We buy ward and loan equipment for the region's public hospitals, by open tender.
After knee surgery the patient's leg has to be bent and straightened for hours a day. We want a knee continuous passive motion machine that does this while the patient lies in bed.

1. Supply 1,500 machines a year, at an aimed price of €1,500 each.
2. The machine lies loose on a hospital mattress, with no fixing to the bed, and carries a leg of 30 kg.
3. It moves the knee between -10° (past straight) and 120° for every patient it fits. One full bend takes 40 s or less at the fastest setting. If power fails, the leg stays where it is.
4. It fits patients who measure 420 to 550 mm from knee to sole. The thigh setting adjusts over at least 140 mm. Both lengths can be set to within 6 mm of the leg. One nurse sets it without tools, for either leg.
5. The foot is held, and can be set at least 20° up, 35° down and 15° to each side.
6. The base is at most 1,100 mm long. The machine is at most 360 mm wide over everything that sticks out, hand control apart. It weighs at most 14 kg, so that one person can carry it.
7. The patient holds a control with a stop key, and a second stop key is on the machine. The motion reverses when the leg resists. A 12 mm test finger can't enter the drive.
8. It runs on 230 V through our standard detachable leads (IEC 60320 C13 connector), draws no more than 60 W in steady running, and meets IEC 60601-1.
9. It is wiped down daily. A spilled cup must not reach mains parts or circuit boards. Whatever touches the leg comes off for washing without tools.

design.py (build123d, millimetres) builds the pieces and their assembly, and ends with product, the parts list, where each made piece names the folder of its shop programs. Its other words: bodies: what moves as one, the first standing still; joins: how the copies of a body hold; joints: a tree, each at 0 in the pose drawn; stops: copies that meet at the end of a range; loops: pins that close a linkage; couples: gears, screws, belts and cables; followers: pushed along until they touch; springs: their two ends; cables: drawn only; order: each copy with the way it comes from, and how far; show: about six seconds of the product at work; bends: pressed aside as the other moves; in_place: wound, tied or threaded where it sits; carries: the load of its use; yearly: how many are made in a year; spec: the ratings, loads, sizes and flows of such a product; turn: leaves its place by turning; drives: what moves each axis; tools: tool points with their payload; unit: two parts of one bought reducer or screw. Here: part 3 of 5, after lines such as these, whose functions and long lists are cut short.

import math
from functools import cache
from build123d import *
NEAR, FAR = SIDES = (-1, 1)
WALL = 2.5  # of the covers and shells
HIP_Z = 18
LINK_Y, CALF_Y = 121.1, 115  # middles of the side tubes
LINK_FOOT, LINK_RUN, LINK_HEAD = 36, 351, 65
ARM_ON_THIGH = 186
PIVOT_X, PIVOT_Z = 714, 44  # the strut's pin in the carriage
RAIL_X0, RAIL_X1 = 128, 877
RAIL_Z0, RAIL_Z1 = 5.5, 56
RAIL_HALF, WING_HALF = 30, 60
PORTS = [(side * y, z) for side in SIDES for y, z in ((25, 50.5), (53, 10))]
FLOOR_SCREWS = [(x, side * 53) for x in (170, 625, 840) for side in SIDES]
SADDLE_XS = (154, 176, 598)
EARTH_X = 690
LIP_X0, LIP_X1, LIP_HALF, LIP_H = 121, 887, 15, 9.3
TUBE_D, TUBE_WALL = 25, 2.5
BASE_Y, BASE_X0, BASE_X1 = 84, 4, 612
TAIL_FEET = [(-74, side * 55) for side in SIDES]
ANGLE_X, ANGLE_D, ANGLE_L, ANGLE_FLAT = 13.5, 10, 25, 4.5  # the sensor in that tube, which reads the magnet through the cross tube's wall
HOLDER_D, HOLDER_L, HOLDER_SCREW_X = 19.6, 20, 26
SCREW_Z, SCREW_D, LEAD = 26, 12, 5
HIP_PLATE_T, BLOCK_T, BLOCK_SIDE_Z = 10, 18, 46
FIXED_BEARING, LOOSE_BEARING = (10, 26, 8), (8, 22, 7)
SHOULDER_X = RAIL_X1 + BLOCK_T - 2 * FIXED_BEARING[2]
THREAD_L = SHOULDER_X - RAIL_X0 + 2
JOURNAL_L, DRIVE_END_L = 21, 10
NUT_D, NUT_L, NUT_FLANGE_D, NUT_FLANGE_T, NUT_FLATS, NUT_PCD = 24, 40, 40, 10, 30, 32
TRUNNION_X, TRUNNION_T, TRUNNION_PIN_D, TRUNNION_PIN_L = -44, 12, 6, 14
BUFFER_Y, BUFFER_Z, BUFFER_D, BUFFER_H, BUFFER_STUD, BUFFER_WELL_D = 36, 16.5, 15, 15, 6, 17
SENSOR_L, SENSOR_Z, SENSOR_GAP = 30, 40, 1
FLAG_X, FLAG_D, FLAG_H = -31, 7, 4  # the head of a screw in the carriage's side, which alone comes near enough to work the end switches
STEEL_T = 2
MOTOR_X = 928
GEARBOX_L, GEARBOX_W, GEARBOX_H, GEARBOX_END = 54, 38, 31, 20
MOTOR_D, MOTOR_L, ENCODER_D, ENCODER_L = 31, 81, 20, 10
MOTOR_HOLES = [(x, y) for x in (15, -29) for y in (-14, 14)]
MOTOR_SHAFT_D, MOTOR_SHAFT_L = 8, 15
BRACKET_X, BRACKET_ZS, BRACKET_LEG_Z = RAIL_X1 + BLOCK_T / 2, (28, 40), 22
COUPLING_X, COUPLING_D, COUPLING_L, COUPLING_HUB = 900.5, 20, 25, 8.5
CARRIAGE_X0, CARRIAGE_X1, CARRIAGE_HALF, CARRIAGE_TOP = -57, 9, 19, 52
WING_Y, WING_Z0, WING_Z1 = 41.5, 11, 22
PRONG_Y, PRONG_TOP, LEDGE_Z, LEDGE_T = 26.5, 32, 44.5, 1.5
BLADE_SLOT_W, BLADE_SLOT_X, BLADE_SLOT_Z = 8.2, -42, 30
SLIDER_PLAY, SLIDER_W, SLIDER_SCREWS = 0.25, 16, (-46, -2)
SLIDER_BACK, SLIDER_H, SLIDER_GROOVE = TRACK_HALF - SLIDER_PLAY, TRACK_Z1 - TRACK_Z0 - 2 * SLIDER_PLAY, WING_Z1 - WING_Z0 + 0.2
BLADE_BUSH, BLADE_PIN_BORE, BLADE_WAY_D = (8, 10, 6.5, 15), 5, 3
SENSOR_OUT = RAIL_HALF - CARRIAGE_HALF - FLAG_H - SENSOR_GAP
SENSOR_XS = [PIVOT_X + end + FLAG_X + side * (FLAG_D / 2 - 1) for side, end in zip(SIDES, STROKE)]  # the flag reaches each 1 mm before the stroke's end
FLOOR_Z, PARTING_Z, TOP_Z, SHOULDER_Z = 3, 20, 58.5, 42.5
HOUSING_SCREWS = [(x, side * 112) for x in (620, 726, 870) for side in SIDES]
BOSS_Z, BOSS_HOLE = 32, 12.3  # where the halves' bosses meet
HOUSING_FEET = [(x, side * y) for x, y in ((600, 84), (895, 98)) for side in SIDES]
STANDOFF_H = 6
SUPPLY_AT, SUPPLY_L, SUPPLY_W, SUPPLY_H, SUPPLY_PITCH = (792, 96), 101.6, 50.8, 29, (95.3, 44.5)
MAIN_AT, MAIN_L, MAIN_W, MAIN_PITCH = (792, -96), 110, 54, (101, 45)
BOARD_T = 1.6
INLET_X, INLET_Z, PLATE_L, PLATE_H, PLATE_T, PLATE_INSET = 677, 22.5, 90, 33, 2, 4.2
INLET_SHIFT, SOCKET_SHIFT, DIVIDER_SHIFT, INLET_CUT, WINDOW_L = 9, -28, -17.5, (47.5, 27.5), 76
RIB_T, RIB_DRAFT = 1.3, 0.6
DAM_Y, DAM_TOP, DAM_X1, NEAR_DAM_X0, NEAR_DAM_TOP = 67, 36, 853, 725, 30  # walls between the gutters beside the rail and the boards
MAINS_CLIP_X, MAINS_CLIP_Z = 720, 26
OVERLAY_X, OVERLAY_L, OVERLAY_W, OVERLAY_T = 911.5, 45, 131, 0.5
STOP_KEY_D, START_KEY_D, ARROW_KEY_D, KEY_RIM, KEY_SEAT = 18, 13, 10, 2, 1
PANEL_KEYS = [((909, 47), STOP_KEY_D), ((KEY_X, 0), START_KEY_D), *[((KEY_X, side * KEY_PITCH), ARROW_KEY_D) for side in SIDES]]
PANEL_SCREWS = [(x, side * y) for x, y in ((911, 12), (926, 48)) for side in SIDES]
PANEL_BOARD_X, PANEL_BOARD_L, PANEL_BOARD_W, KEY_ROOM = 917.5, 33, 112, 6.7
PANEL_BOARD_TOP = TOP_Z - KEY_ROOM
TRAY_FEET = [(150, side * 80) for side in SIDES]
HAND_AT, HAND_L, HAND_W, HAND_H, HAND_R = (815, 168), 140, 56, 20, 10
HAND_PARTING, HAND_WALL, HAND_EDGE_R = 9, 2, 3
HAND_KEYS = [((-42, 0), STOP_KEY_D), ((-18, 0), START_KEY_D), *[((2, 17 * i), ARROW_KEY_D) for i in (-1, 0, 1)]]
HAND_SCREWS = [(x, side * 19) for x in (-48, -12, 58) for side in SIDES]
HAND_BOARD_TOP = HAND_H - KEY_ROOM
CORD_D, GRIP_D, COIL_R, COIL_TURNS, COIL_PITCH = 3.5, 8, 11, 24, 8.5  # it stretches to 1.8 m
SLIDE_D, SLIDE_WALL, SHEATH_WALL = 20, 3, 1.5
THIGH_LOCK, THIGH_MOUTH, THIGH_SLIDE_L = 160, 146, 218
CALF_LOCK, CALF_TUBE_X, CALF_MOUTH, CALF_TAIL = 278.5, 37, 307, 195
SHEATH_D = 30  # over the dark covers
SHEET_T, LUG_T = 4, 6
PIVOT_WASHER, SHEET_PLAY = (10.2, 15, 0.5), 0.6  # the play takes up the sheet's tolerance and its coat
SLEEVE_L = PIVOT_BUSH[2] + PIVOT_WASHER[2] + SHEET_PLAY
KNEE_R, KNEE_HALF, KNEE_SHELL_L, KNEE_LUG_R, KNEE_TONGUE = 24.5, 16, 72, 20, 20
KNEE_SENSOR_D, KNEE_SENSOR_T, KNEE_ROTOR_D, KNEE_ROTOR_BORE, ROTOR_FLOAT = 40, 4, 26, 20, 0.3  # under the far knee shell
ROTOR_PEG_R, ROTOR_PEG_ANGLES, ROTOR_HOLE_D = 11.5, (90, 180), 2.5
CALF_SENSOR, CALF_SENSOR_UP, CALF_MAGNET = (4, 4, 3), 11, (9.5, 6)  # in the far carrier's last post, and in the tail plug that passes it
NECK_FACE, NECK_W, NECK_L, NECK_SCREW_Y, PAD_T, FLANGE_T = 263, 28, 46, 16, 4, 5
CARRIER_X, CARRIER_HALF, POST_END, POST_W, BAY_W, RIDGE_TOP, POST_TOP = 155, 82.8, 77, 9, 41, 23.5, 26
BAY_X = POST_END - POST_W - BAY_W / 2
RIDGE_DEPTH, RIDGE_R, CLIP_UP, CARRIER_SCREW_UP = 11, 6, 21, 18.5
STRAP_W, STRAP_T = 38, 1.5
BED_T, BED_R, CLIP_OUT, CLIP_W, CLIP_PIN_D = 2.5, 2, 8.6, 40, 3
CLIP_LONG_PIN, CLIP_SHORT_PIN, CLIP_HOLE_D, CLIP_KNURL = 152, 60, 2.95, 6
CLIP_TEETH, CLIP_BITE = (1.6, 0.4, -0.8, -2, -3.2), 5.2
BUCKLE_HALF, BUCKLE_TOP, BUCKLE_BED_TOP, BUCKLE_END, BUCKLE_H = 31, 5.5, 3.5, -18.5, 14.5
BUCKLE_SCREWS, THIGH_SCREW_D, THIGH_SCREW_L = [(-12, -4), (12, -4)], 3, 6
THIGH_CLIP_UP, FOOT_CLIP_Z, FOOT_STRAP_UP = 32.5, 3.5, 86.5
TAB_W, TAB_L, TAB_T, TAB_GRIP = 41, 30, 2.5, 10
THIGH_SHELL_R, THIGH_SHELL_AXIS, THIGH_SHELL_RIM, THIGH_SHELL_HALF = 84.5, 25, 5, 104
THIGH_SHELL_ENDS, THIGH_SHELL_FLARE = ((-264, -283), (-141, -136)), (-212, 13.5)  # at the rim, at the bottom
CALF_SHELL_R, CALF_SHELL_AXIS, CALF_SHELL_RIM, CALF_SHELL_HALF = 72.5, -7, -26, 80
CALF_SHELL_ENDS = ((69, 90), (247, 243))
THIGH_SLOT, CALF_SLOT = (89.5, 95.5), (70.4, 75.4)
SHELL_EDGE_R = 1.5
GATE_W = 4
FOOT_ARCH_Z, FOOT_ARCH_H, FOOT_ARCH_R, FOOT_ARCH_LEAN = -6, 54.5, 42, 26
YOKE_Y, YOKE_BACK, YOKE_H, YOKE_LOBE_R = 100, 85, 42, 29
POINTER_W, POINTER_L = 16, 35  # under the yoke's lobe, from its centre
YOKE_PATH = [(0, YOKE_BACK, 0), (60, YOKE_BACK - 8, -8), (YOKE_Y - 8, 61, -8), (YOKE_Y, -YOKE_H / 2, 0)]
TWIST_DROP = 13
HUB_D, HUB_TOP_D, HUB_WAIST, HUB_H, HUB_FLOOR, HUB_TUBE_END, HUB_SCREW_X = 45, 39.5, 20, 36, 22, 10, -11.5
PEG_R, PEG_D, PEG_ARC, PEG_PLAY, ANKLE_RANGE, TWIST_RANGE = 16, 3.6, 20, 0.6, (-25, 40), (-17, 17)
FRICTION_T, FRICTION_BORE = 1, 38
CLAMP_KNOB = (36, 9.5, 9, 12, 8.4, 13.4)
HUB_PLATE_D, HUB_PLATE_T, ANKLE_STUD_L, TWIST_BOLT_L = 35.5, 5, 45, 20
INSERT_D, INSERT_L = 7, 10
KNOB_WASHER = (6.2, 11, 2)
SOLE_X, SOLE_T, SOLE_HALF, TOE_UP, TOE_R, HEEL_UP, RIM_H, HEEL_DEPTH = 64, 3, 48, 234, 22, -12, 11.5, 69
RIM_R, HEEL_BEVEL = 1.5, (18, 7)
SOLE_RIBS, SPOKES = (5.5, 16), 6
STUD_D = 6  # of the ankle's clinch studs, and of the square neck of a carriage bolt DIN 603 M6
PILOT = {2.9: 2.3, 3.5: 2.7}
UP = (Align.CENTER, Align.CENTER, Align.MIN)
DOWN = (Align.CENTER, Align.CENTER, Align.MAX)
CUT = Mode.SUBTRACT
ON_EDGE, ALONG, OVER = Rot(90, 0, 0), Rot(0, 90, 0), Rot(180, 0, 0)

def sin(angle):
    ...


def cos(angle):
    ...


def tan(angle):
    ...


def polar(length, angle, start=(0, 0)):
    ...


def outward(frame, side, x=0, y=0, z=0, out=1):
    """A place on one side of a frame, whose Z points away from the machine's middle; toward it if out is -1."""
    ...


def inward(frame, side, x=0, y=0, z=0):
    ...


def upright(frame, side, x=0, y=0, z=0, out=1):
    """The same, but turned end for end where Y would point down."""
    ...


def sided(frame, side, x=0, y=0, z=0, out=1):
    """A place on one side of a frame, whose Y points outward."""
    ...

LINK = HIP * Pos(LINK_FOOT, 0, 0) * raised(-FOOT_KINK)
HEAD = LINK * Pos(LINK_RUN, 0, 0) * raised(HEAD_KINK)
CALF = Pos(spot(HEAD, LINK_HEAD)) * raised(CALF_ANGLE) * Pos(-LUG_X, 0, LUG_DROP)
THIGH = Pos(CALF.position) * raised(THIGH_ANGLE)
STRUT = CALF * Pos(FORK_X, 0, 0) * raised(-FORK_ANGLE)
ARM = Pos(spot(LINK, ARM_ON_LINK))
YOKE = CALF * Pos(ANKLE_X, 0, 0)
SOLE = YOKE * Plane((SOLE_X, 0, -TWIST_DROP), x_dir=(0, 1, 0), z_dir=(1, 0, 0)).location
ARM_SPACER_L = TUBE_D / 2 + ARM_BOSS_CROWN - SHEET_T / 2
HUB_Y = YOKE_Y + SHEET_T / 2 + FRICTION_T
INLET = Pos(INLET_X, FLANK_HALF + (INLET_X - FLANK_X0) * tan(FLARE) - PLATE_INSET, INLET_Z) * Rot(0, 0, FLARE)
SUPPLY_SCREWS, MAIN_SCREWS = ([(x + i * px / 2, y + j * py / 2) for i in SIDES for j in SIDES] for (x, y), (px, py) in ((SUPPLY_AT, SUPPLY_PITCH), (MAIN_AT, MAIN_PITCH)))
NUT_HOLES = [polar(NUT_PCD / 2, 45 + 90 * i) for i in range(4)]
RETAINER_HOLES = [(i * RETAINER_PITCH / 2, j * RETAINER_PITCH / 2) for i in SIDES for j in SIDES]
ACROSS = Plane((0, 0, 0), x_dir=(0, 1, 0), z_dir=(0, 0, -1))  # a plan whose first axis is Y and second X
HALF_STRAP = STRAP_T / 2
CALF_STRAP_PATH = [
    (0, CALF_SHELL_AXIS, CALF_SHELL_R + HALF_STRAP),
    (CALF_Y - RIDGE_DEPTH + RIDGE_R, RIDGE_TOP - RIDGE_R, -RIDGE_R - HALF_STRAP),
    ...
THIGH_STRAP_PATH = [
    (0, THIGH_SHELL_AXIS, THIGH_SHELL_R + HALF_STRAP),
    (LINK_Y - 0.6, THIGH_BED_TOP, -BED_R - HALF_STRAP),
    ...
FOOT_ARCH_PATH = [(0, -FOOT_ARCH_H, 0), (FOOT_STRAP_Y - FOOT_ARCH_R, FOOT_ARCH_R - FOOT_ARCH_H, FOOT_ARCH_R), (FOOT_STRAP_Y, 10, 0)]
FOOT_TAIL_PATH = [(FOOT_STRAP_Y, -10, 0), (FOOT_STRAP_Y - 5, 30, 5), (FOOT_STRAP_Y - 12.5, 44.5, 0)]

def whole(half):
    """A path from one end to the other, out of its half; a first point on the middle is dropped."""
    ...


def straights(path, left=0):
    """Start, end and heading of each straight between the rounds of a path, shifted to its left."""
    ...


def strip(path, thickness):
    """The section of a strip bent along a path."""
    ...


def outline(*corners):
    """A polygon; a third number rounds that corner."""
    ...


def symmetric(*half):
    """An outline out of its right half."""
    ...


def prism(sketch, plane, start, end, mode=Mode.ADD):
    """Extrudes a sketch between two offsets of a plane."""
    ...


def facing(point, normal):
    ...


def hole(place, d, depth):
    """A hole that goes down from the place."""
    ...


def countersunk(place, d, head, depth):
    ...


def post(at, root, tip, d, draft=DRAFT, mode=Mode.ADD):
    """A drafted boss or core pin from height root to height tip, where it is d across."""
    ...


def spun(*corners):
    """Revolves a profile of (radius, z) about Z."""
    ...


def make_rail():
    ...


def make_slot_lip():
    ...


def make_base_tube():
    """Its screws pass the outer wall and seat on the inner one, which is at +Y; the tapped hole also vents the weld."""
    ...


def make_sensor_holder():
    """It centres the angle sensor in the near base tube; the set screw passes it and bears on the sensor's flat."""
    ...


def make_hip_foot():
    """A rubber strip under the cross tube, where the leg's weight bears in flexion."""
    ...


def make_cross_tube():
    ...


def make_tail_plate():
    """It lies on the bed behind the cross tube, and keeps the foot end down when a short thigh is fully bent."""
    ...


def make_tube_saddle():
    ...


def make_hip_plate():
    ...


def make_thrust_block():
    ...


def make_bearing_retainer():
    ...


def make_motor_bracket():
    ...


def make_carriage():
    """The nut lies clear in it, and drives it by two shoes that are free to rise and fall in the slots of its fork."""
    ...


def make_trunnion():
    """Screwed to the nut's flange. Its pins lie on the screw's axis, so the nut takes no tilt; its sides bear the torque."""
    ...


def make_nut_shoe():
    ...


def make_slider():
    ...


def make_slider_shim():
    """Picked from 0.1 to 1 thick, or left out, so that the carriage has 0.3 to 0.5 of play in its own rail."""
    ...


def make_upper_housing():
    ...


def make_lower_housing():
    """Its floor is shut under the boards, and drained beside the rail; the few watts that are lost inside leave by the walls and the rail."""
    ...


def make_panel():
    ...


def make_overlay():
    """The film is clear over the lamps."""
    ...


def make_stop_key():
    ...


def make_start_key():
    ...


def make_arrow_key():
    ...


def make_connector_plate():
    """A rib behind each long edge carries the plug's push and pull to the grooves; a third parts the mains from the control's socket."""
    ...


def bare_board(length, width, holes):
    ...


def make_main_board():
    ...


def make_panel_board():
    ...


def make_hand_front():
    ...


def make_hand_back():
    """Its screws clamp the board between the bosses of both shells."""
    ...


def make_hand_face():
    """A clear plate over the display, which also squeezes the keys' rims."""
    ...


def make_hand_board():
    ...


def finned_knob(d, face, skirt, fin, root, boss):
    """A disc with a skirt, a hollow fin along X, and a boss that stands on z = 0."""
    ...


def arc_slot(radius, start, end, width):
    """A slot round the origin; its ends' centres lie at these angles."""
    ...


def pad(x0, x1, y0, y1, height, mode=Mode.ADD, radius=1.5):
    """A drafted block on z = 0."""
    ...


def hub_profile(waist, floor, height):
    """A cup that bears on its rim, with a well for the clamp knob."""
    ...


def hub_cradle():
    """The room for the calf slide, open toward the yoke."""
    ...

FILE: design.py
def make_ankle_hub():
    floor = HUB_FLOOR + 0.05
    with BuildPart() as ribs:
        for side in SIDES:  # they flank the tube
            with BuildSketch(Plane.XY.offset(floor + 0.5)):
                with Locations((0, side * (SLIDE_D / 2 + 1.3))):
                    Rectangle(HUB_D, 2.7)
            extrude(amount=-floor + 1.5, taper=0.6)
        with BuildSketch(Plane.XY.offset(floor + 0.5)):
            with Locations((PEG_R + 2, 0)):
                Rectangle(6, 2.7)
        extrude(amount=1 - floor, taper=0.6)
        post((0, 0), 0, floor + 1, HUB_D - 4, 2, Mode.INTERSECT)
    with BuildPart() as hub:
        spun(*hub_profile(HUB_WAIST, floor, HUB_H))
        add(ribs.part)
        ends = [(floor + 0.5, PEG_D + 0.5), (-FRICTION_T - SHEET_T + 0.3, PEG_D - 0.1)]
        loft([(Plane.XY.offset(z) * arc_slot(PEG_R, -PEG_ARC, PEG_ARC, width)).face() for z, width in ends], ruled=True)  # the peg
        add(hub_cradle(), mode=CUT)
        hole(Pos(HUB_SCREW_X, 0, floor + WALL), 3.1, 2 * WALL)
    return hub.part


def make_hub_plate():
    """It bridges the ankle hub's floor, and brings the knob's force to the ribs and the wall."""
    with BuildPart() as plate:
        with BuildSketch():
            Circle(HUB_PLATE_D / 2)
            Circle(6.6 / 2, mode=CUT)
            with Locations((HUB_SCREW_X, 0)):
                Circle(3.6 / 2, mode=CUT)
        extrude(amount=HUB_PLATE_T)
    return plate.part


def make_clamp_knob():
    """Moulded over a knurled brass insert M6."""
    with BuildPart() as knob:
        add(finned_knob(*CLAMP_KNOB))
        Cylinder(INSERT_D / 2, INSERT_L, align=UP, mode=CUT)
        post((0, 0), INSERT_L, CLAMP_KNOB[1] + CLAMP_KNOB[3] - 3, 3.2, 3, CUT)
    return knob.part


def make_friction_washer():
    with BuildPart() as washer:
        with BuildSketch():
            Circle(HUB_D / 2 - 0.5)
            Circle(FRICTION_BORE / 2 - 0.5, mode=CUT)
        extrude(amount=FRICTION_T)
    return washer.part


def yoke_slot():
    """The hub's peg runs in it, and ends the ankle's tilt."""
    beyond = PEG_ARC - math.degrees(PEG_PLAY / PEG_R) + 0.2
    return arc_slot(PEG_R, ANKLE_RANGE[0] - beyond, ANKLE_RANGE[1] + beyond, PEG_D + 2 * PEG_PLAY)


def yoke_lobe():
    with BuildSketch() as lobe:
        Circle(YOKE_LOBE_R)
        add(outline((-POINTER_W / 2, 2 - YOKE_LOBE_R), (0, -POINTER_L, 2), (POINTER_W / 2, 2 - YOKE_LOBE_R)))
    return lobe.sketch


def make_yoke():
    half = YOKE_H / 2
    with BuildSketch() as side_view:
        Circle(half)
        Rectangle(2 * YOKE_BACK, YOKE_H, align=(Align.MIN, Align.CENTER))
        Circle(STUD_D / 2, mode=CUT)
        add(yoke_slot(), mode=CUT)
    with BuildPart() as yoke:
        prism(strip(whole(YOKE_PATH), SHEET_T), ACROSS, -half, half)
        prism(side_view.sketch, Plane.XZ, -2 * YOKE_Y, 2 * YOKE_Y, Mode.INTERSECT)
        back = Plane((YOKE_BACK + SHEET_T / 2, 0, -TWIST_DROP), x_dir=(0, 1, 0), z_dir=(1, 0, 0))
        prism(yoke_lobe(), back, -SHEET_T, 0)
        hole(back.location, 6.2, SHEET_T)
    return yoke.part


def sole_outline(inset=0):
    with BuildSketch() as sole:
        add(symmetric((SOLE_HALF - inset, HEEL_UP), (SOLE_HALF - inset, TOE_UP - inset, TOE_R - inset)))
        with Locations((0, HEEL_UP)):
            Circle(SOLE_HALF - inset)
    return sole.sketch


FOOT_BOSS_H = YOKE_BACK - SHEET_T / 2 - FRICTION_T - SOLE_X
FOOT_SCREWS = [(FOOT_STRAP_UP + x, FOOT_CLIP_Z - z) for x, z in BUCKLE_SCREWS]


def make_footplate():
    """The sole lies on z = 0 with its ribs behind it; the origin is on the axis about which the foot turns."""
    heel = HEEL_UP - SOLE_HALF
    with BuildPart() as cup:
        extrude(sole_outline(), amount=-HEEL_DEPTH, taper=0.6)
        with BuildSketch(Plane.XY.offset(-HEEL_DEPTH)):
            add(sole_outline(2.8))
        extrude(amount=HEEL_DEPTH, taper=0.6, mode=CUT)
        prism(outline((heel - 1, -HEEL_DEPTH), (heel + 7, -HEEL_DEPTH, 4), (34, 0), (heel - 1, 0)), Plane.YZ, -2 * SOLE_HALF, 2 * SOLE_HALF, Mode.INTERSECT)
    with BuildPart() as plate:
        extrude(sole_outline(), amount=RIM_H, taper=0.6)
        fillet(plate.edges().group_by(Axis.Z)[-1], RIM_R)
        with BuildSketch(Plane.XY.offset(RIM_H)):
            add(sole_outline(2.6))
        extrude(amount=SOLE_T - RIM_H, taper=0.6, mode=CUT)
        prism(outline((heel, RIM_H - HEEL_BEVEL[1]), (heel + HEEL_BEVEL[0], RIM_H), (heel, RIM_H)), Plane.YZ, -SOLE_HALF, SOLE_HALF, CUT)
        with BuildSketch(Plane.XY.offset(SOLE_T)):
            with Locations(*[(side * x, (TOE_UP + HUB_D / 2 - 10) / 2) for x in SOLE_RIBS for side in SIDES]):
                Rectangle(2.2, TOE_UP - HUB_D / 2 + 6)
        extrude(amount=RIM_H - SOLE_T - 0.5, taper=0.6)
        for y, _ in FOOT_SCREWS:
            with BuildSketch(Plane.XY.offset(SOLE_T)):
                with Locations(*[(side * (SOLE_HALF - 6.5), y) for side in SIDES]):
                    Rectangle(10, 6)
            extrude(amount=RIM_H - SOLE_T, taper=0.6)
        spun((0, SOLE_T), (HUB_D / 2 + 0.2, SOLE_T), (HUB_D / 2 - 0.2, FOOT_BOSS_H), (0, FOOT_BOSS_H))
        spun_room = [(12.2, SOLE_T), (19, SOLE_T), (19.3, FOOT_BOSS_H), (11.9, FOOT_BOSS_H)]
        revolve(Plane.XZ * outline(*spun_room), Axis.Z, mode=CUT)
        with BuildSketch(Plane.XY.offset(SOLE_T)):  # they carry the bolt's pull to the rim
            with PolarLocations(15.6, SPOKES):
                Rectangle(8.4, 2.2)
        extrude(amount=FOOT_BOSS_H - SOLE_T - 1, taper=0.6)
        post((0, 0), 0, FOOT_BOSS_H - SHEET_T, 17, mode=CUT)  # for the bolt's head
        with BuildSketch(Plane.XY.offset(FOOT_BOSS_H)):
            Rectangle(STUD_D, STUD_D)
        extrude(amount=-SHEET_T, taper=0.6, mode=CUT)
        add(cup.part)
        for side in SIDES:
            for y, z in FOOT_SCREWS:
                hole(facing((side * SOLE_HALF, y, z), (side, 0, 0)), PILOT[2.9], 9)
    return plate.part

# ---------------------------------------------------------------- shells, straps and clips


def trough_body(radius, axis, start, end, flare=None):
    """A body of revolution along X; a flare (from where, how much) widens its start."""
    with BuildSketch() as profile:
        with BuildLine():
            bell = (start, radius + flare[1]) if flare else (start, radius)
            neck = (flare[0], radius) if flare else bell
            Polyline(bell, (start, 0), (end, 0), (end, radius), neck)
            if flare:
                TangentArc(neck, bell, tangent=(-1, 0))
        make_face()
    with BuildPart() as body:
        revolve(Plane.XZ.shift_origin((0, 0, axis)) * profile.sketch, Axis((0, 0, axis), (1, 0, 0)))
    return body.part


def thigh_trough(wall=0):
    return trough_body(THIGH_SHELL_R - wall, THIGH_SHELL_AXIS, THIGH_SHELL_ENDS[0][1] - 7, THIGH_SHELL_ENDS[1][1] + 7, THIGH_SHELL_FLARE)


def calf_trough(wall=0):
    return trough_body(CALF_SHELL_R - wall, CALF_SHELL_AXIS, CALF_SHELL_ENDS[0][0] - 7, CALF_SHELL_ENDS[1][0] + 7)


def leg_shell(trough, ends, rim, depth, half, straps, slot):
    """A trough with a flat rim; the straps slip edgewise through a gate into its slots, so it comes off for cleaning."""
    (start, low_start), (end, low_end) = ends
    with BuildPart() as flange:
        with BuildSketch(Plane.XY.offset(rim)):
            with Locations(((start + end) / 2, 0)):
                RectangleRounded(end - start, 2 * half, 8)
        extrude(amount=-WALL)
        fillet(flange.edges().group_by(Axis.Z)[0], SHELL_EDGE_R)
        with BuildSketch(Plane.XY.offset(rim)):
            with Locations(*[(x, side * sum(slot) / 2) for x in straps for side in SIDES]):
                RectangleRounded(STRAP_W + 2, slot[1] - slot[0], 1)
            with Locations(*[(x, side * half) for x in straps for side in SIDES]):
                Rectangle(GATE_W, 2 * half - sum(slot))
        extrude(amount=-WALL, mode=CUT)
    with BuildPart() as shell:
        add(trough())
        prism(outline((start, rim), (start, rim - WALL), (low_start, rim - depth), (low_end, rim - depth), (end, rim - WALL), (end, rim)), Plane.XZ, -2 * half, 2 * half, Mode.INTERSECT)
        add(flange.part)
        add(trough(WALL), mode=CUT)
    return shell.part


def make_thigh_shell():
    return leg_shell(thigh_trough, THIGH_SHELL_ENDS, THIGH_SHELL_RIM, 80, THIGH_SHELL_HALF, [-ARM_ON_THIGH], THIGH_SLOT)


def make_calf_shell():
    return leg_shell(calf_trough, CALF_SHELL_ENDS, CALF_SHELL_RIM, 56, CALF_SHELL_HALF, [CARRIER_X + side * BAY_X for side in SIDES], CALF_SLOT)


def strap(path):  # limp webbing, in the shape in which it hangs
    with BuildPart() as webbing:
        prism(strip(path, STRAP_T), Plane.YZ, -STRAP_W / 2, STRAP_W / 2)
    return webbing.part


def make_thigh_strap():
    return strap(whole(THIGH_STRAP_PATH))


def make_calf_strap():
    return strap(whole(CALF_STRAP_PATH))


def make_foot_strap():
    """Its tails run along Z through the clips; its arch leans toward the toes, which are at -X."""
    lean = Rot(0, FOOT_ARCH_LEAN, 0)
    joint = Plane((0, 0, 0), z_dir=(sin(FOOT_ARCH_LEAN / 2), 0, cos(FOOT_ARCH_LEAN / 2)))
    with BuildPart() as tails:
        add(strap(FOOT_TAIL_PATH))
        mirror(about=Plane.XZ)
        split(bisect_by=joint)
    with BuildPart() as webbing:
        add(lean * strap(whole(FOOT_ARCH_PATH)))
        split(bisect_by=joint, keep=Keep.BOTTOM)
        add(tails.part)
    return webbing.part


def make_strap_tab():
    """The strap's end lies under z = 0, up to the origin; the tab is sewn on through its slots."""
    radius, straight = TAB_W / 2, TAB_L - TAB_W / 2
    with BuildSketch() as shape:
        add(outline((-TAB_GRIP, -radius), (straight - TAB_GRIP, -radius), (straight - TAB_GRIP, radius), (-TAB_GRIP, radius)))
        with BuildLine():
            ThreePointArc((straight - TAB_GRIP, -radius), (TAB_L - TAB_GRIP, 0), (straight - TAB_GRIP, radius))
            Line((straight - TAB_GRIP, radius), (straight - TAB_GRIP, -radius))
        make_face()
    with BuildPart() as tab:
        extrude(shape.sketch, amount=TAB_T)
        fillet(tab.edges().group_by(Axis.Z)[-1].filter_by(lambda e: e.center().X > -TAB_GRIP + 1), 1)
        extrude(shape.sketch, amount=-STRAP_T)
        with Locations((0.2, 0, 0)):
            Box(2 * TAB_GRIP, STRAP_W + 0.4, STRAP_T, align=(Align.MAX, Align.CENTER, Align.MAX), mode=CUT)
        with BuildSketch():
            with Locations((5 - TAB_GRIP, 0)):
                with GridLocations(1, 11.5, 1, 4):
                    SlotOverall(7, 1.6)
        extrude(amount=TAB_T, mode=CUT)
    return tab.part


def clip_section(inset):
    with BuildSketch() as section:
        with BuildLine():
            ThreePointArc((-12.6, 14.6 - inset), (-3.4, 10.4 - 1.1 * inset), (3.3 - inset, 2.2 - inset / 2))
            teeth = [(0.7 * inset + y - back, 1.3 * inset - depth) for y in CLIP_TEETH for back, depth in ((0, CLIP_BITE), (0.1, CLIP_BITE - 0.6))]
            ThreePointArc((3.3 - inset, 2.2 - inset / 2), (3.3 - inset, inset / 2 - 1.8), teeth[0])
            Polyline(*teeth, (inset - 4.6, inset - 4.7))
            ThreePointArc((inset - 4.6, inset - 4.7), (inset - 4.1, -0.2), (inset - 1.9, 4.2))
            ThreePointArc((inset - 1.9, 4.2), (-6.8, 9.4 + 1.2 * inset), (-13.1, 12.3 + inset))
            ThreePointArc((-13.1, 12.3 + inset), (inset - 14, 13.7), (-12.6, 14.6 - inset))
        make_face()
    return section.sketch


def make_strap_clip():
    """A cam along X with a lever below it: its first teeth shut past centre, and the strap's pull draws the others in deeper. Open, it lets the strap's plain end through."""
    with BuildPart() as clip:
        loft([(Plane.YZ.offset(x) * clip_section(inset)).face() for x, inset in ((0, 0), (CLIP_W / 2, 0.25))], ruled=True)
        with Locations(Rot(0, 90, 0)):
            post((0, 0), CLIP_W / 2, 0, CLIP_PIN_D + 0.15, 0.55, CUT)
        mirror(about=Plane.YZ)
    return clip.part


def buckle_posts(wall=0):
    with BuildPart() as posts:
        for side in SIDES:
            pad(side * (BAY_W / 2 + wall), side * (BUCKLE_HALF - wall), BUCKLE_END - 0.5 + wall, BUCKLE_TOP - wall, BUCKLE_H - wall, radius=2.5 - wall)
    return posts.part


def make_strap_carrier(drilled=True):
    """A bed between two posts, for one clip, whose pin lies over the origin."""
    with BuildPart() as carrier:
        prism(outline((BUCKLE_END, 0), (BUCKLE_BED_TOP, 0), (BUCKLE_BED_TOP, BED_T, BED_R), (BUCKLE_END, BED_T, BED_R)), Plane.YZ, 2 - BUCKLE_HALF, BUCKLE_HALF - 2)
        add(buckle_posts())
        add(buckle_posts(2), mode=CUT)
        fillet(carrier.edges().group_by(Axis.Z)[-1], 1.2)
        for at in BUCKLE_SCREWS:
            countersunk(Pos(*at, BED_T), 3.2, 5.8, BED_T)
        if drilled:
            hole(facing((BUCKLE_HALF, 0, CLIP_OUT), (1, 0, 0)), CLIP_HOLE_D, 2 * BUCKLE_HALF)
    return carrier.part


def make_long_clip_pin():
    """Knurled at its top, which goes in last."""
    return make_dowel(CLIP_PIN_D, CLIP_LONG_PIN)


def make_short_clip_pin():
    """Knurled at its top, which goes in last."""
    return make_dowel(CLIP_PIN_D, CLIP_SHORT_PIN)


# ---------------------------------------------------------------- bought parts


def shank(d, length):
    tip = min(0.12 * d, 0.6)
    return [(0, -length), (d / 2 - tip, -length), (d / 2, tip - length), (d / 2, 0)]


def hex_socket(top, across, depth):
    with BuildSketch() as socket:
        RegularPolygon(across / 2, 6, major_radius=False)
    prism(socket.sketch, Plane.XY, top - depth, top, CUT)


def cross_recess(top, d):
    with Locations((0, 0, top)):
        Box(d, 0.25 * d, 0.4 * d, align=DOWN, mode=CUT)
        Box(0.25 * d, d, 0.4 * d, align=DOWN, mode=CUT)


@cache
def make_cap_screw(d, length):
    head, key = {4: (7, 3), 5: (8.5, 4), 6: (10, 5)}[d]
    with BuildPart() as screw:
        spun(*shank(d, length), (head / 2, 0), (head / 2, 0.9 * d), (head / 2 - 0.1 * d, d), (0, d))
        hex_socket(d, key, 0.55 * d)
    return screw.part


@cache
def make_button_screw(d, length):
    head, height, key = {4: (7.6, 2.2, 2.5), 5: (9.5, 2.75, 3), 6: (10.5, 3.3, 4)}[d]
    with BuildPart() as screw:
        spun(*shank(d, length), (head / 2, 0), (head / 2, 0.15 * height), (0.34 * head, height, 0.6 * height), (0, height))
        hex_socket(height, key, 0.6 * height)
    return screw.part


def make_countersunk_screw(length):
    with BuildPart() as screw:
        spun(*shank(3, length)[:3], (1.5, -1.86), (3.36, 0), (0, 0))
        hex_socket(0, 2, 1.3)
    return screw.part


def make_cross_screw(length):
    """Countersunk, M3, ISO 7046."""
    with BuildPart() as screw:
        spun(*shank(3, length)[:3], (1.5, -1.25), (2.75, 0), (0, 0))
        cross_recess(0, 3)
    return screw.part


@cache
def make_tapping_screw(d, length, sunk=False):
    head = 0.95 * d
    with BuildPart() as screw:
        top = [(d / 2, d / 2 - head), (head, 0), (0, 0)] if sunk else [(d / 2, 0), (head, 0), (head, 0.83 * d, 0.4 * d), (0, 0.83 * d)]
        spun((0, -length), (0.1 * d, -length), (d / 2, 0.8 * d - length), *top)
        cross_recess(0 if sunk else 0.83 * d, d)
    return screw.part


def make_set_screw(d, length):
    with BuildPart() as screw:
        spun(*shank(d, length), (0, 0))
        hex_socket(0, d / 2, 0.39 * length)
    return screw.part


def make_thin_nut(d, across, height):
    with BuildPart() as nut:
        with BuildSketch():
            RegularPolygon(across / 2, 6, major_radius=False)
            Circle(d / 2, mode=CUT)
        extrude(amount=height)
    return nut.part


def make_ring(bore, d, height):
    with BuildPart() as ring:
        Cylinder(d / 2, height, align=UP)
        Cylinder(bore / 2, height, align=UP, mode=CUT)
    return ring.part


def make_insert():
    with BuildPart() as insert:
        Cylinder(INSERT_D / 2, INSERT_L, align=DOWN)
        Cylinder(STUD_D / 2, INSERT_L, align=DOWN, mode=CUT)
    return insert.part


def make_dowel(d, length):
    with BuildPart() as dowel:
        Cylinder(d / 2, length, align=UP)
        chamfer(dowel.edges().filter_by(GeomType.CIRCLE), 0.1 * d)
    return dowel.part


def make_spring_pin(d, length):
    """As it sits in its hole."""
    with BuildPart() as pin:
        add(make_dowel(d, length))
        Cylinder(0.3 * d, length, align=UP, mode=CUT)
        Box(d, 0.1 * d, length, align=(Align.MIN, Align.CENTER, Align.MIN), mode=CUT)
    return pin.part


def make_bearing_ring(size, outer):
    bore, d, width = size
    race = bore + 0.32 * (d - bore)
    if not outer:
        return make_ring(bore, race, width)
    shield, rim = race / 2 + 0.1, (d - 0.25 * (d - bore)) / 2
    with BuildPart() as ring:
        spun((shield, 0.3), (rim, 0.3), (rim, 0), (d / 2, 0), (d / 2, width), (rim, width), (rim, width - 0.3), (shield, width - 0.3))
    return ring.part


def make_flanged_bush(bore, seat, length, flange):
    inner = bore / 2 + 0.03 * (bore == BLADE_BUSH[0])
    with BuildPart() as bush:
        spun((inner, 1 - length), (seat / 2 - 0.3, 1 - length), (seat / 2, 1.5 - length), (seat / 2, 0), (flange / 2, 0), (flange / 2, 1), (inner, 1))
    return bush.part


def make_circlip():
    with BuildPart() as ring:
        with BuildSketch():
            with Locations((0, 0.3)):
                Circle(5)
            with Locations((-2.1, -4.6), (2.1, -4.6)):
                RectangleRounded(2.4, 4.6, 0.5)
            with Locations((-2.1, -5.5), (2.1, -5.5)):
                Circle(0.6, mode=CUT)
            Circle(3.8, mode=CUT)
            Rectangle(1.8, 8, align=(Align.CENTER, Align.MAX), mode=CUT)
        extrude(amount=0.8)
    return ring.part


def make_carriage_bolt(length):
    with BuildPart() as bolt:
        with Locations((0, 0, 3.5 - 10.9)):
            Sphere(10.9)
        split(bisect_by=Plane.XY)
        Box(6, 6, 4, align=DOWN)
        spun(*shank(6, length)[:3], (3, -5), (2.7, -5), (2.7, 0), (0, 0))
    return bolt.part


def make_stud(length):
    with BuildPart() as stud:
        spun((0, 0), (STUD_D / 2, 0), (STUD_D / 2, length - 0.6), (STUD_D / 2 - 0.6, length), (0, length))
    return stud.part


def make_foot():
    with BuildPart() as foot:
        Cone(8.4, 10, FLOOR_Z, align=DOWN)
    return foot.part


def make_ball_screw():
    """Its shoulder on the fixed bearings is z = 0; the thread runs up from there."""
    thread, fixed, loose, groove = SCREW_D / 2, FIXED_BEARING[0] / 2, LOOSE_BEARING[0] / 2, THREAD_L + LOOSE_BEARING[2]
    end = -JOURNAL_L - DRIVE_END_L
    with BuildPart() as screw:
        spun((0, end), (3.5, end), (4, end + 0.5), (4, -JOURNAL_L), (fixed - 0.5, -JOURNAL_L), (fixed, 0.5 - JOURNAL_L), (fixed, 0), (thread, 0), (thread, THREAD_L), (loose, THREAD_L),
             (loose, groove), (3.8, groove), (3.8, groove + 0.9), (loose, groove + 0.9), (loose, groove + 2.5), (loose - 0.5, groove + 3), (0, groove + 3))
        with Locations((0, -4, end)):
            Box(8, 2, DRIVE_END_L - 1, align=UP, mode=CUT)  # flat for the set screw
    return screw.part


def make_ball_nut():
    with BuildPart() as nut:
        with BuildSketch():
            Circle(NUT_FLANGE_D / 2)
            Rectangle(NUT_FLANGE_D + 1, NUT_FLATS, mode=Mode.INTERSECT)
            with Locations(*NUT_HOLES):
                Circle(4.5 / 2, mode=CUT)
        extrude(amount=NUT_FLANGE_T)
        Cylinder(NUT_D / 2, NUT_L - NUT_FLANGE_T, align=DOWN)
        hole(Pos(0, 0, NUT_FLANGE_T), SCREW_D, NUT_L)
    return nut.part


def make_gearbox():
    with BuildPart() as gearbox:
        with BuildSketch():
            with Locations((GEARBOX_END - GEARBOX_L / 2, 0)):
                RectangleRounded(GEARBOX_L, GEARBOX_W, 3)
        extrude(amount=-GEARBOX_H)
        chamfer(gearbox.edges().group_by(Axis.Z)[0], 2.5)
        Cylinder(6.5, 1, align=UP)
        hole(Pos(0, 0, 1), MOTOR_SHAFT_D + 0.1, GEARBOX_H - 2)
        for at in MOTOR_HOLES:
            hole(Pos(*at, 0), 4, 8)
    return gearbox.part


def make_motor():
    back = MOTOR_L + ENCODER_L
    with BuildPart() as motor:
        spun((0, 0), (MOTOR_D / 2, 0), (MOTOR_D / 2, MOTOR_L, 1.5), (ENCODER_D / 2, MOTOR_L), (ENCODER_D / 2, back, 1), (0, back))
    return motor.part


def make_motor_shaft():
    with BuildPart() as shaft:
        spun((0, 4 - GEARBOX_H), (MOTOR_SHAFT_D / 2, 4 - GEARBOX_H), (MOTOR_SHAFT_D / 2, MOTOR_SHAFT_L - 0.4), (MOTOR_SHAFT_D / 2 - 0.4, MOTOR_SHAFT_L), (0, MOTOR_SHAFT_L))
        with Locations((0, -MOTOR_SHAFT_D / 2, MOTOR_SHAFT_L)):
            Box(MOTOR_SHAFT_D, 2, 12, align=DOWN, mode=CUT)
    return shaft.part


def coupling_jaws(angles, mode):
    """Jaws of 60 degrees, which stand on the hub."""
    for angle in angles:
        with BuildSketch() as jaw:
            add(outline((0, 0), polar(COUPLING_D, angle - 30), polar(COUPLING_D, angle + 30)))
            Circle(COUPLING_D / 2 + (mode == CUT), mode=Mode.INTERSECT)
            Circle(6, mode=CUT)
        prism(jaw.sketch, Plane.XY, COUPLING_HUB, COUPLING_L - COUPLING_HUB - 0.5 * (mode != CUT), mode)


def make_coupling_hub():
    with BuildPart() as hub:
        add(make_ring(MOTOR_SHAFT_D + 0.02, COUPLING_D, COUPLING_HUB))
        coupling_jaws((45, 225), Mode.ADD)
        hole(facing((0, -COUPLING_D / 2, COUPLING_HUB / 2), (0, -1, 0)), 4, COUPLING_D / 2)
    return hub.part


def make_coupling_spider():
    with BuildPart() as spider:
        with Locations((0, 0, COUPLING_HUB + 0.5)):
            add(make_ring(9, COUPLING_D - 0.4, COUPLING_L - 2 * COUPLING_HUB - 1))
        coupling_jaws((45, 135, 225, 315), CUT)
    return spider.part


def make_buffer():
    with BuildPart() as buffer:
        spun(*shank(4, BUFFER_STUD), (BUFFER_D / 2, 0), (BUFFER_D / 2, BUFFER_H, 1.5), (0, BUFFER_H))
    return buffer.part


def make_end_switch():
    with BuildPart() as switch:
        spun((0, SENSOR_OUT - SENSOR_L), (4, SENSOR_OUT - SENSOR_L), (4, SENSOR_OUT - 2), (3.3, SENSOR_OUT - 2), (3.3, SENSOR_OUT), (0, SENSOR_OUT))
    return switch.part


def make_angle_sensor():
    """It reads at z = 0; its flat looks along X."""
    with BuildPart() as sensor:
        add(make_dowel(ANGLE_D, ANGLE_L))
        with Locations((ANGLE_FLAT, 0, 0)):
            Box(ANGLE_D, ANGLE_D, ANGLE_L, align=(Align.MIN, Align.CENTER, Align.MIN), mode=CUT)
    return sensor.part


def make_knee_sensor():
    """Its back is z = 0, and its flat lead leaves along X."""
    with BuildPart() as case:
        Cylinder(KNEE_SENSOR_D / 2, KNEE_SENSOR_T, align=DOWN)
        hole(Location(), KNEE_ROTOR_D + 2 * ROTOR_FLOAT, KNEE_SENSOR_T)
    return case.part


def make_knee_rotor():
    """It floats in its case. Its two pegs slip into the thigh plate, whose coat takes up their play."""
    with BuildPart() as rotor:
        spun((KNEE_ROTOR_BORE / 2, -KNEE_SENSOR_T), (KNEE_ROTOR_D / 2, -KNEE_SENSOR_T), (KNEE_ROTOR_D / 2, -0.2), (KNEE_ROTOR_BORE / 2, -0.2))
        with Locations(*[(*polar(ROTOR_PEG_R, -angle), -KNEE_SENSOR_T - 5) for angle in ROTOR_PEG_ANGLES]):
            add(make_dowel(ROTOR_HOLE_D - 0.2, 6))
    return rotor.part


def make_calf_sensor():
    with BuildPart() as sensor:
        Box(*CALF_SENSOR, align=DOWN)
    return sensor.part


def make_power_supply():
    """Mains plug at -X, output at +X."""
    with BuildPart() as parts:
        add(bare_board(SUPPLY_L, SUPPLY_W, [(x - SUPPLY_AT[0], y - SUPPLY_AT[1]) for x, y in SUPPLY_SCREWS]))
        with Locations((8, 2, BOARD_T)):  # transformer
            Box(20, 28, 22, align=UP)
            Box(28, 15, SUPPLY_H - BOARD_T, align=UP)
        with Locations((-28, -11, BOARD_T)):  # filter choke
            Box(13, 12, 19, align=UP)
        with Locations((-19, 10, BOARD_T)):
            Cylinder(9, 25, align=UP)
        with Locations((32, -9, BOARD_T), (32, 9, BOARD_T)):
            Cylinder(5, 20, align=UP)
        with Locations(*[(end * (SUPPLY_L / 2 - 4), 0, BOARD_T) for end in SIDES]):  # keyed plugs
            Box(7, 12, 10, align=UP)
    return parts.part


def make_inlet():
    """IEC 60320 C14 with fuse drawer and rocker switch; it snaps into a 2 mm plate, whose outside is z = 0."""
    length, width = INLET_CUT
    with BuildPart() as inlet:
        with BuildSketch():
            RectangleRounded(length + 4, width + 3.5, 2)
        extrude(amount=3)
        with BuildSketch():
            RectangleRounded(length - 0.4, width - 0.4, 2.3)
        extrude(amount=-24)
        prism(outline((-21.8, -12.3), (-10.2, -12.3), (-5.2, -7.3), (-5.2, 7.3), (-10.2, 12.3), (-21.8, 12.3)), Plane.XY, -13.5, 3, CUT)
        with Locations((-15.5, -7, -14), (-15.5, 7, -14), (-11.5, 0, -14)):
            Box(4, 2, 15.5, align=UP)
        with Locations((-15.5, -7, -24), (-15.5, 7, -24), (-11.5, 0, -24), (14, -4, -24), (14, 4, -24)):
            Box(4.8, 0.8, 8, align=DOWN)
        with BuildSketch(Plane.XY.offset(3)):
            with Locations((0.3, 0)):
                Rectangle(8, 24)
                Rectangle(7, 23, mode=CUT)
        extrude(amount=-1.5, mode=CUT)
        prism(outline((-8.8, 2), (8.8, 2), (8.8, 3.4), (0, 3.8), (-8.8, 6)), Plane.YZ, 7.7, 20.3)
        for side in SIDES:
            prism(outline((side * (width / 2 - 0.5), -PLATE_T - 0.1), (side * (width / 2 + 0.6), -PLATE_T - 0.1), (side * (width / 2 - 0.5), -PLATE_T - 7)), Plane.YZ, -4, 4)
    return inlet.part


def make_socket():
    """GX12, six pins; the plate's back is z = 0."""
    with BuildPart() as socket:
        spun((0, -6.5), (6, -6.5), (6, -2), (7.5, -2), (7.5, 0), (6, 0), (6, 9.5), (4.8, 9.5), (4.8, 1), (0, 1))
        with Locations((0, 0, -10), *[(*polar(2.7, 72 * i + 54), -10) for i in range(5)]):
            Cylinder(0.45, 17.5, align=UP)
        with Locations((0, 4.8, 1)):
            Box(2.2, 1.2, 10, align=UP, mode=CUT)
    return socket.part


def make_control_plug():
    """GX12, six pins; its ring nut begins at z = 0."""
    with BuildPart() as plug:
        spun((6, 0), (7.5, 0), (7.5, 9), (6, 9), (6, 24), (4.5, 30), (0, 30), (0, 4.8), (6, 4.8))
    return plug.part


def make_cord_grip():
    """Moulded on the cord, which leaves along Z; the outside of the wall is z = 0."""
    bore, neck, flange = CORD_D / 2, GRIP_D / 2, GRIP_D / 2 + 1.5
    with BuildPart() as grip:
        spun((bore, -HAND_WALL - 2), (flange, -HAND_WALL - 2), (flange, -HAND_WALL - 0.2), (neck, -HAND_WALL - 0.2), (neck, 0), (flange, 0), (flange, 2), (neck, 2), (bore + 1, 18), (bore, 18))
    return grip.part


def make_lead_clip():
    """Self-adhesive; the leads run along Y."""
    with BuildPart() as clip:
        prism(outline((-8, 0), (8, 0), (8, 1.2), (-5.5, 1.2), (-5.5, 6), (4.5, 6), (6, 4), (7, 4.6), (5.2, 7.2, 1), (-6.7, 7.2, 1), (-6.7, 1.2), (-8, 1.2)), Plane.XZ, -8, 8)
    return clip.part


def make_ring_terminal():
    with BuildPart() as terminal:
        with BuildSketch():
            Circle(4)
            Rectangle(10, 4, align=(Align.MAX, Align.CENTER))
            Circle(2.15, mode=CUT)
        extrude(amount=0.8)
        with Locations((-12, 0, 2.1)):
            Cylinder(2, 8, rotation=(0, 90, 0))
    return terminal.part


# ---------------------------------------------------------------- places

END_ON = Plane.YZ.location
AXLE = Pos(0, 0, HIP_Z)
CARRIAGE = Pos(PIVOT_X, 0, 0)
HIP_PLATE, THRUST_BLOCK = Pos(RAIL_X0 - HIP_PLATE_T, 0, 0) * END_ON, Pos(RAIL_X1, 0, 0) * END_ON
RETAINER = THRUST_BLOCK * Pos(0, SCREW_Z, BLOCK_T)
BUFFERS = [facing((x, side * BUFFER_Y, BUFFER_Z), (way, 0, 0)) for x, way in ((RAIL_X0, 1), (RAIL_X1 + BLOCK_T - BUFFER_STUD, -1)) for side in SIDES]
SENSORS = [Pos(x, -RAIL_HALF, SENSOR_Z) * Rot(-90, 0, 0) for x in SENSOR_XS]
BASE_TUBES = [sided(AXLE, side, y=BASE_Y, out=-1) for side in SIDES]
ANGLE_SENSOR = BASE_TUBES[0] * Pos(ANGLE_X, 0, 0) * END_ON
PLATE = INLET * Rot(-90, 0, 0)
CONTROL_PLUG = PLATE * Pos(SOCKET_SHIFT, 0, 2.7)
HAND = Pos(*HAND_AT, 0) * Rot(0, 0, 180)
CORD_GRIP = HAND * facing((-HAND_L / 2, 0, HAND_PARTING), (-1, 0, 0))
KEYS = [(frame * Pos(*at, top - KEY_SEAT), d) for frame, top, keys in ((Location(), TOP_Z, PANEL_KEYS), (HAND, HAND_H, HAND_KEYS)) for at, d in keys]
MAINS_CLIP = Pos(MAINS_CLIP_X, DAM_Y + RIB_T / 2 + (DAM_TOP - MAINS_CLIP_Z) * tan(RIB_DRAFT), MAINS_CLIP_Z) * Rot(RIB_DRAFT - 90, 0, 0) * Rot(0, 0, -90)
EARTH = Pos(EARTH_X, WING_HALF, HIP_Z) * Rot(-90, 0, 0)
MOTOR = facing((MOTOR_X + GEARBOX_H / 2, GEARBOX_END - GEARBOX_L, SCREW_Z), (0, -1, 0))
BOARD_Z = FLOOR_Z + WALL + STANDOFF_H
PANEL_BOARD_Z = PANEL_BOARD_TOP - BOARD_T
NECK = STRUT * Pos(NECK_FACE, 0, 0) * END_ON
PLATE_Y = LINK_Y + SHEET_T / 2
LINK_PIN = HEAD * Pos(LINK_HEAD, 0, 0)
ARM_PIN = THIGH * Pos(-ARM_ON_THIGH, 0, 0)
PIVOT_FACES = {"Link": (LINK_PIN, CALF_Y + LUG_T / 2), "Arm": (ARM, PLATE_Y + ARM_SPACER_L), "Thigh": (ARM_PIN, PLATE_Y + ARM_SPACER_L)}
PIVOTS = [outward(frame, side, y=y) for frame, y in PIVOT_FACES.values() for side in SIDES]
PIVOT_WASHER_Z = SLEEVE_L - PIVOT_WASHER[2]
KNEES = [outward(CALF, side, y=CALF_Y, out=out) for out in (1, -1) for side in SIDES]
LOCKS = [outward(frame, side, x, y) for frame, x, y in ((LINK, THIGH_LOCK, LINK_Y), (CALF, CALF_LOCK, CALF_Y)) for side in SIDES]
MOUTHS = [frame * Plane((x, side * y, 0), x_dir=(0, side, 0), z_dir=(way, 0, 0)).location for frame, x, y, way in ((LINK, THIGH_MOUTH, LINK_Y, -1), (CALF, CALF_MOUTH, CALF_Y, 1)) for side in SIDES]
TAILS = [frame * Plane((x, side * y, 0), x_dir=(0, 0, 1), z_dir=(way, 0, 0)).location for frame, x, y, way in ((LINK, THIGH_SLIDE_L, LINK_Y, 1), (CALF, CALF_TAIL, CALF_Y, -1)) for side in SIDES]
CALF_CARRIERS = [upright(CALF, side, CARRIER_X, CALF_Y) for side in SIDES]
KNEE_SENSOR, KNEE_ROTOR = (outward(frame, FAR, y=CALF_Y + KNEE_HALF - 2) for frame in (CALF, THIGH))
CALF_SENSOR_SEAT = CALF_CARRIERS[1] * Pos(POST_W / 2 - POST_END, CALF_SENSOR_UP, SHEATH_D / 2 - 2.5)
STRAP_CARRIERS = [upright(ARM_PIN, side, 0, PLATE_Y, THIGH_CLIP_UP) for side in SIDES]
STRAP_CARRIERS += [SOLE * Plane((side * SOLE_HALF, FOOT_STRAP_UP, FOOT_CLIP_Z), x_dir=(0, -side, 0), z_dir=(side, 0, 0)).location for side in SIDES]
CLIPS = [place * Pos(0, 0, CLIP_OUT) for place in STRAP_CARRIERS]
CLIPS += [place * Pos(side * end * -BAY_X, CLIP_UP, CLIP_OUT) for end in SIDES for side, place in zip(SIDES, CALF_CARRIERS)]
SHORT_PINS = [place * Rot(0, -90 * side, 0) * Pos(0, 0, -CLIP_SHORT_PIN / 2) for place, side in zip(CLIPS, SIDES * 2)]
LONG_PINS = [place * Pos(0, CLIP_UP, CLIP_OUT) * Rot(0, -90 * side, 0) * Pos(0, 0, -CLIP_LONG_PIN / 2) for place, side in zip(CALF_CARRIERS, SIDES)]
CALF_STRAPS = [CALF * Pos(CARRIER_X + end * BAY_X, 0, 0) for end in SIDES]
FOOT_STRAP = SOLE * Pos(0, FOOT_STRAP_UP, FOOT_ARCH_Z) * Rot(0, 0, -90)
HUBS = [outward(YOKE, side, y=HUB_Y) for side in SIDES]
TWIST_SEAT = SOLE * Pos(0, 0, YOKE_BACK + SHEET_T / 2 - SOLE_X)  # on the yoke itself, so that the knob clears the rail's lips
HUB_SEAT = HUB_FLOOR + 0.05 + WALL
KNOB_SEATS = [hub * Pos(0, 0, HUB_SEAT + HUB_PLATE_T) for hub in HUBS] + [TWIST_SEAT]
CLAMP_KNOBS = [seat * Pos(0, 0, KNOB_WASHER[2]) for seat in KNOB_SEATS]
WASHERS = [hub * Pos(0, 0, -FRICTION_T) for hub in HUBS] + [SOLE * Pos(0, 0, FOOT_BOSS_H)]


def on_screw(x):
    """A place on the ball screw's axis, whose Z points toward the hip."""
    return Plane((x, 0, SCREW_Z), x_dir=(0, 1, 0), z_dir=(-1, 0, 0)).location


def near_end(frame, path, hand=1):
    """Where a strap's one tab lies: on its left at the end of the path, or on its right if hand is -1."""
    _, (y, z), heading = straights(path, hand * HALF_STRAP)[-1]
    return frame * Plane((0, -y, z), x_dir=(0, -cos(heading), sin(heading)), z_dir=(0, hand * sin(heading), hand * cos(heading))).location


NUT = on_screw(PIVOT_X + TRUNNION_X - TRUNNION_T / 2)
SHOES = [outward(CARRIAGE, side, TRUNNION_X, PRONG_Y, SCREW_Z) for side in SIDES]
FIXED_SEATS = [on_screw(SHOULDER_X + i * FIXED_BEARING[2]) for i in (1, 2)]
LOOSE_SEAT = on_screw(SHOULDER_X - THREAD_L)
COUPLING_HUBS = [on_screw(COUPLING_X) * Rot(0, 180, 0), on_screw(COUPLING_X + COUPLING_L)]
TABS = [near_end(ARM_PIN, THIGH_STRAP_PATH), near_end(FOOT_STRAP, FOOT_TAIL_PATH, -1), *[near_end(frame, CALF_STRAP_PATH) for frame in CALF_STRAPS]]

if __name__ == "__main__":
    assembly = Compound(children=[
        Location() * make_rail(),  # Rail-1
        *[Pos((LIP_X0 + LIP_X1) / 2, 0, RAIL_Z1) * Rot(0, 0, 90 - 90 * side) * make_slot_lip() for side in SIDES],  # Slot lip
        *[place * make_base_tube() for place in BASE_TUBES],  # Base tube
        AXLE * ON_EDGE * make_cross_tube(),  # Cross tube-1
        Location() * make_tail_plate(),  # Tail plate-1
        AXLE * Rot(-90, 0, 0) * make_hip_foot(),  # Hip foot-1

        ANGLE_SENSOR * make_sensor_holder(),  # Sensor holder-1
        ANGLE_SENSOR * make_angle_sensor(),  # Angle sensor-1
        inward(AXLE, NEAR, HOLDER_SCREW_X, BASE_Y - TUBE_D / 2) * make_set_screw(4, 8),  # Sensor screw-1
        *[place * Pos(x, 0, 0) * ALONG * make_tube_saddle() for place in BASE_TUBES for x in SADDLE_XS],  # Tube saddle
        *[place * Pos(x, TUBE_D / 2 - TUBE_WALL, 0) * ON_EDGE * make_cap_screw(5, 20) for place in BASE_TUBES for x in SADDLE_XS],  # Saddle screw
        HIP_PLATE * make_hip_plate(),  # Hip plate-1
        *[HIP_PLATE * Pos(y, z, 0) * OVER * make_cap_screw(4, 20) for y, z in PORTS],  # Hip plate screw
        THRUST_BLOCK * make_thrust_block(),  # Thrust block-1
        *[THRUST_BLOCK * Pos(y, z, BLOCK_T) * make_cap_screw(4, 25) for y, z in PORTS],  # Thrust block screw
        RETAINER * make_bearing_retainer(),  # Bearing retainer-1
        *[RETAINER * Pos(y, z, STEEL_T) * make_button_screw(4, 8) for y, z in RETAINER_HOLES],  # Retainer screw
        *[place * make_buffer() for place in BUFFERS],  # Buffer
        *[place * make_end_switch() for place in SENSORS],  # End switch
        *[place * OVER * make_thin_nut(8, 13, 4) for place in SENSORS],  # Switch nut
        *[place * make_bearing_ring(FIXED_BEARING, True) for place in FIXED_SEATS],  # Thrust bearing outer
        *[place * make_bearing_ring(FIXED_BEARING, False) for place in FIXED_SEATS],  # Thrust bearing inner
        LOOSE_SEAT * make_bearing_ring(LOOSE_BEARING, True),  # End bearing outer-1
        LOOSE_SEAT * make_bearing_ring(LOOSE_BEARING, False),  # End bearing inner-1
        LOOSE_SEAT * Pos(0, 0, LOOSE_BEARING[2] + 0.05) * make_circlip(),  # Circlip-1
        FIXED_SEATS[1] * OVER * make_thin_nut(10, 16, 5),  # Lock nut-1
        on_screw(SHOULDER_X) * make_ball_screw(),  # Ball screw-1
        NUT * make_ball_nut(),  # Ball nut-1
        *[NUT * Pos(y, z, NUT_FLANGE_T) * make_cap_screw(4, 20) for y, z in NUT_HOLES],  # Nut screw
        NUT * make_trunnion(),  # Trunnion-1
        *[place * OVER * make_dowel(TRUNNION_PIN_D, TRUNNION_PIN_L) for place in SHOES],  # Trunnion pin
        *[place * make_nut_shoe() for place in SHOES],  # Nut shoe
        *[place * make_coupling_hub() for place in COUPLING_HUBS],  # Coupling hub
        COUPLING_HUBS[1] * make_coupling_spider(),  # Coupling spider-1
        *[place * Pos(0, -MOTOR_SHAFT_D / 2 - 5, COUPLING_HUB / 2) * ON_EDGE * make_set_screw(4, 6) for place in COUPLING_HUBS],  # Set screw
        Location() * make_motor_bracket(),  # Motor bracket-1
        *[outward(Pos(BRACKET_X, 0, z), side, y=WING_HALF + STEEL_T) * make_button_screw(4, 8) for side in SIDES for z in BRACKET_ZS],  # Bracket screw
        on_screw(MOTOR_X) * make_gearbox(),  # Gearbox-1
        MOTOR * make_motor(),  # Motor-1
        on_screw(MOTOR_X) * make_motor_shaft(),  # Motor shaft-1
        *[on_screw(MOTOR_X - STEEL_T) * Pos(*at) * make_button_screw(4, 8) for at in MOTOR_HOLES],  # Motor screw
        CARRIAGE * make_carriage(),  # Carriage-1
        *[sided(CARRIAGE, side, z=BUFFER_Z) * make_slider() for side in SIDES],  # Slider
        *[outward(CARRIAGE, side, y=WING_Y, z=BUFFER_Z) * make_slider_shim() for side in SIDES],  # Slider shim
        outward(CARRIAGE, NEAR, FLAG_X, CARRIAGE_HALF, SENSOR_Z) * make_cap_screw(4, 8),  # Flag screw-1
        *[outward(CARRIAGE, side, x, SLIDER_BACK - 0.24, BUFFER_Z) * make_countersunk_screw(10) for side in SIDES for x in SLIDER_SCREWS],  # Slider screw
        *[inward(CARRIAGE, side, y=BLADE_SLOT_W / 2, z=PIVOT_Z) * make_flanged_bush(*BLADE_BUSH) for side in SIDES],  # Blade bush
        Location() * make_upper_housing(),  # Upper housing-1
        Location() * make_lower_housing(),  # Lower housing-1
        *[Pos(*at, BOSS_Z - WALL) * OVER * make_tapping_screw(3.5, 13) for at in HOUSING_SCREWS],  # Housing screw
        *[Pos(*at, FLOOR_Z) * OVER * make_button_screw(4, 10) for at in FLOOR_SCREWS],  # Floor screw
        *[Pos(*at, FLOOR_Z) * make_foot() for at in TRAY_FEET + HOUSING_FEET + TAIL_FEET],  # Rubber foot
        Location() * make_panel(),  # Panel-1
        Pos(OVERLAY_X, 0, TOP_Z + WALL - OVERLAY_T) * make_overlay(),  # Overlay-1
        *[place * make_stop_key() for place, d in KEYS if d == STOP_KEY_D],  # Stop key
        *[place * make_start_key() for place, d in KEYS if d == START_KEY_D],  # Start key
        *[place * make_arrow_key() for place, d in KEYS if d == ARROW_KEY_D],  # Arrow key
        Pos(PANEL_BOARD_X, 0, PANEL_BOARD_Z) * make_panel_board(),  # Panel board-1
        *[Pos(*at, PANEL_BOARD_Z) * OVER * make_tapping_screw(2.9, 8) for at in PANEL_SCREWS],  # Panel screw
        Pos(*MAIN_AT, BOARD_Z) * make_main_board(),  # Main board-1
        Pos(*SUPPLY_AT, BOARD_Z) * make_power_supply(),  # Power supply-1
        *[Pos(*at, BOARD_Z + BOARD_T) * make_tapping_screw(2.9, 8) for at in MAIN_SCREWS + SUPPLY_SCREWS],  # Board screw
        PLATE * Pos(0, 0, -PLATE_T) * make_connector_plate(),  # Connector plate-1
        PLATE * Pos(INLET_SHIFT, 0, 0) * make_inlet(),  # Mains inlet-1
        PLATE * Pos(SOCKET_SHIFT, 0, -PLATE_T) * make_socket(),  # Control socket-1
        PLATE * Pos(SOCKET_SHIFT, 0, 0) * make_thin_nut(12, 14, 2.5),  # Socket nut-1
        CONTROL_PLUG * make_control_plug(),  # Control plug-1
        HAND * make_hand_back(),  # Hand back-1
        HAND * make_hand_front(),  # Hand front-1
        HAND * Pos(0, 0, HAND_H) * make_hand_face(),  # Hand face-1
        HAND * Pos(0, 0, HAND_BOARD_TOP - BOARD_T) * make_hand_board(),  # Hand board-1
        *[HAND * Pos(*at, HAND_BOARD_TOP - BOARD_T - WALL) * OVER * make_tapping_screw(2.9, 9.5) for at in HAND_SCREWS],  # Hand screw
        CORD_GRIP * make_cord_grip(),  # Cord grip-1
        EARTH * make_ring(4.3, 8, 0.5),  # Earth washer-1
        EARTH * Pos(0, 0, 0.5) * make_ring_terminal(),  # Earth terminal-1
        EARTH * Pos(0, 0, 1.3) * make_button_screw(4, 8),  # Earth screw-1
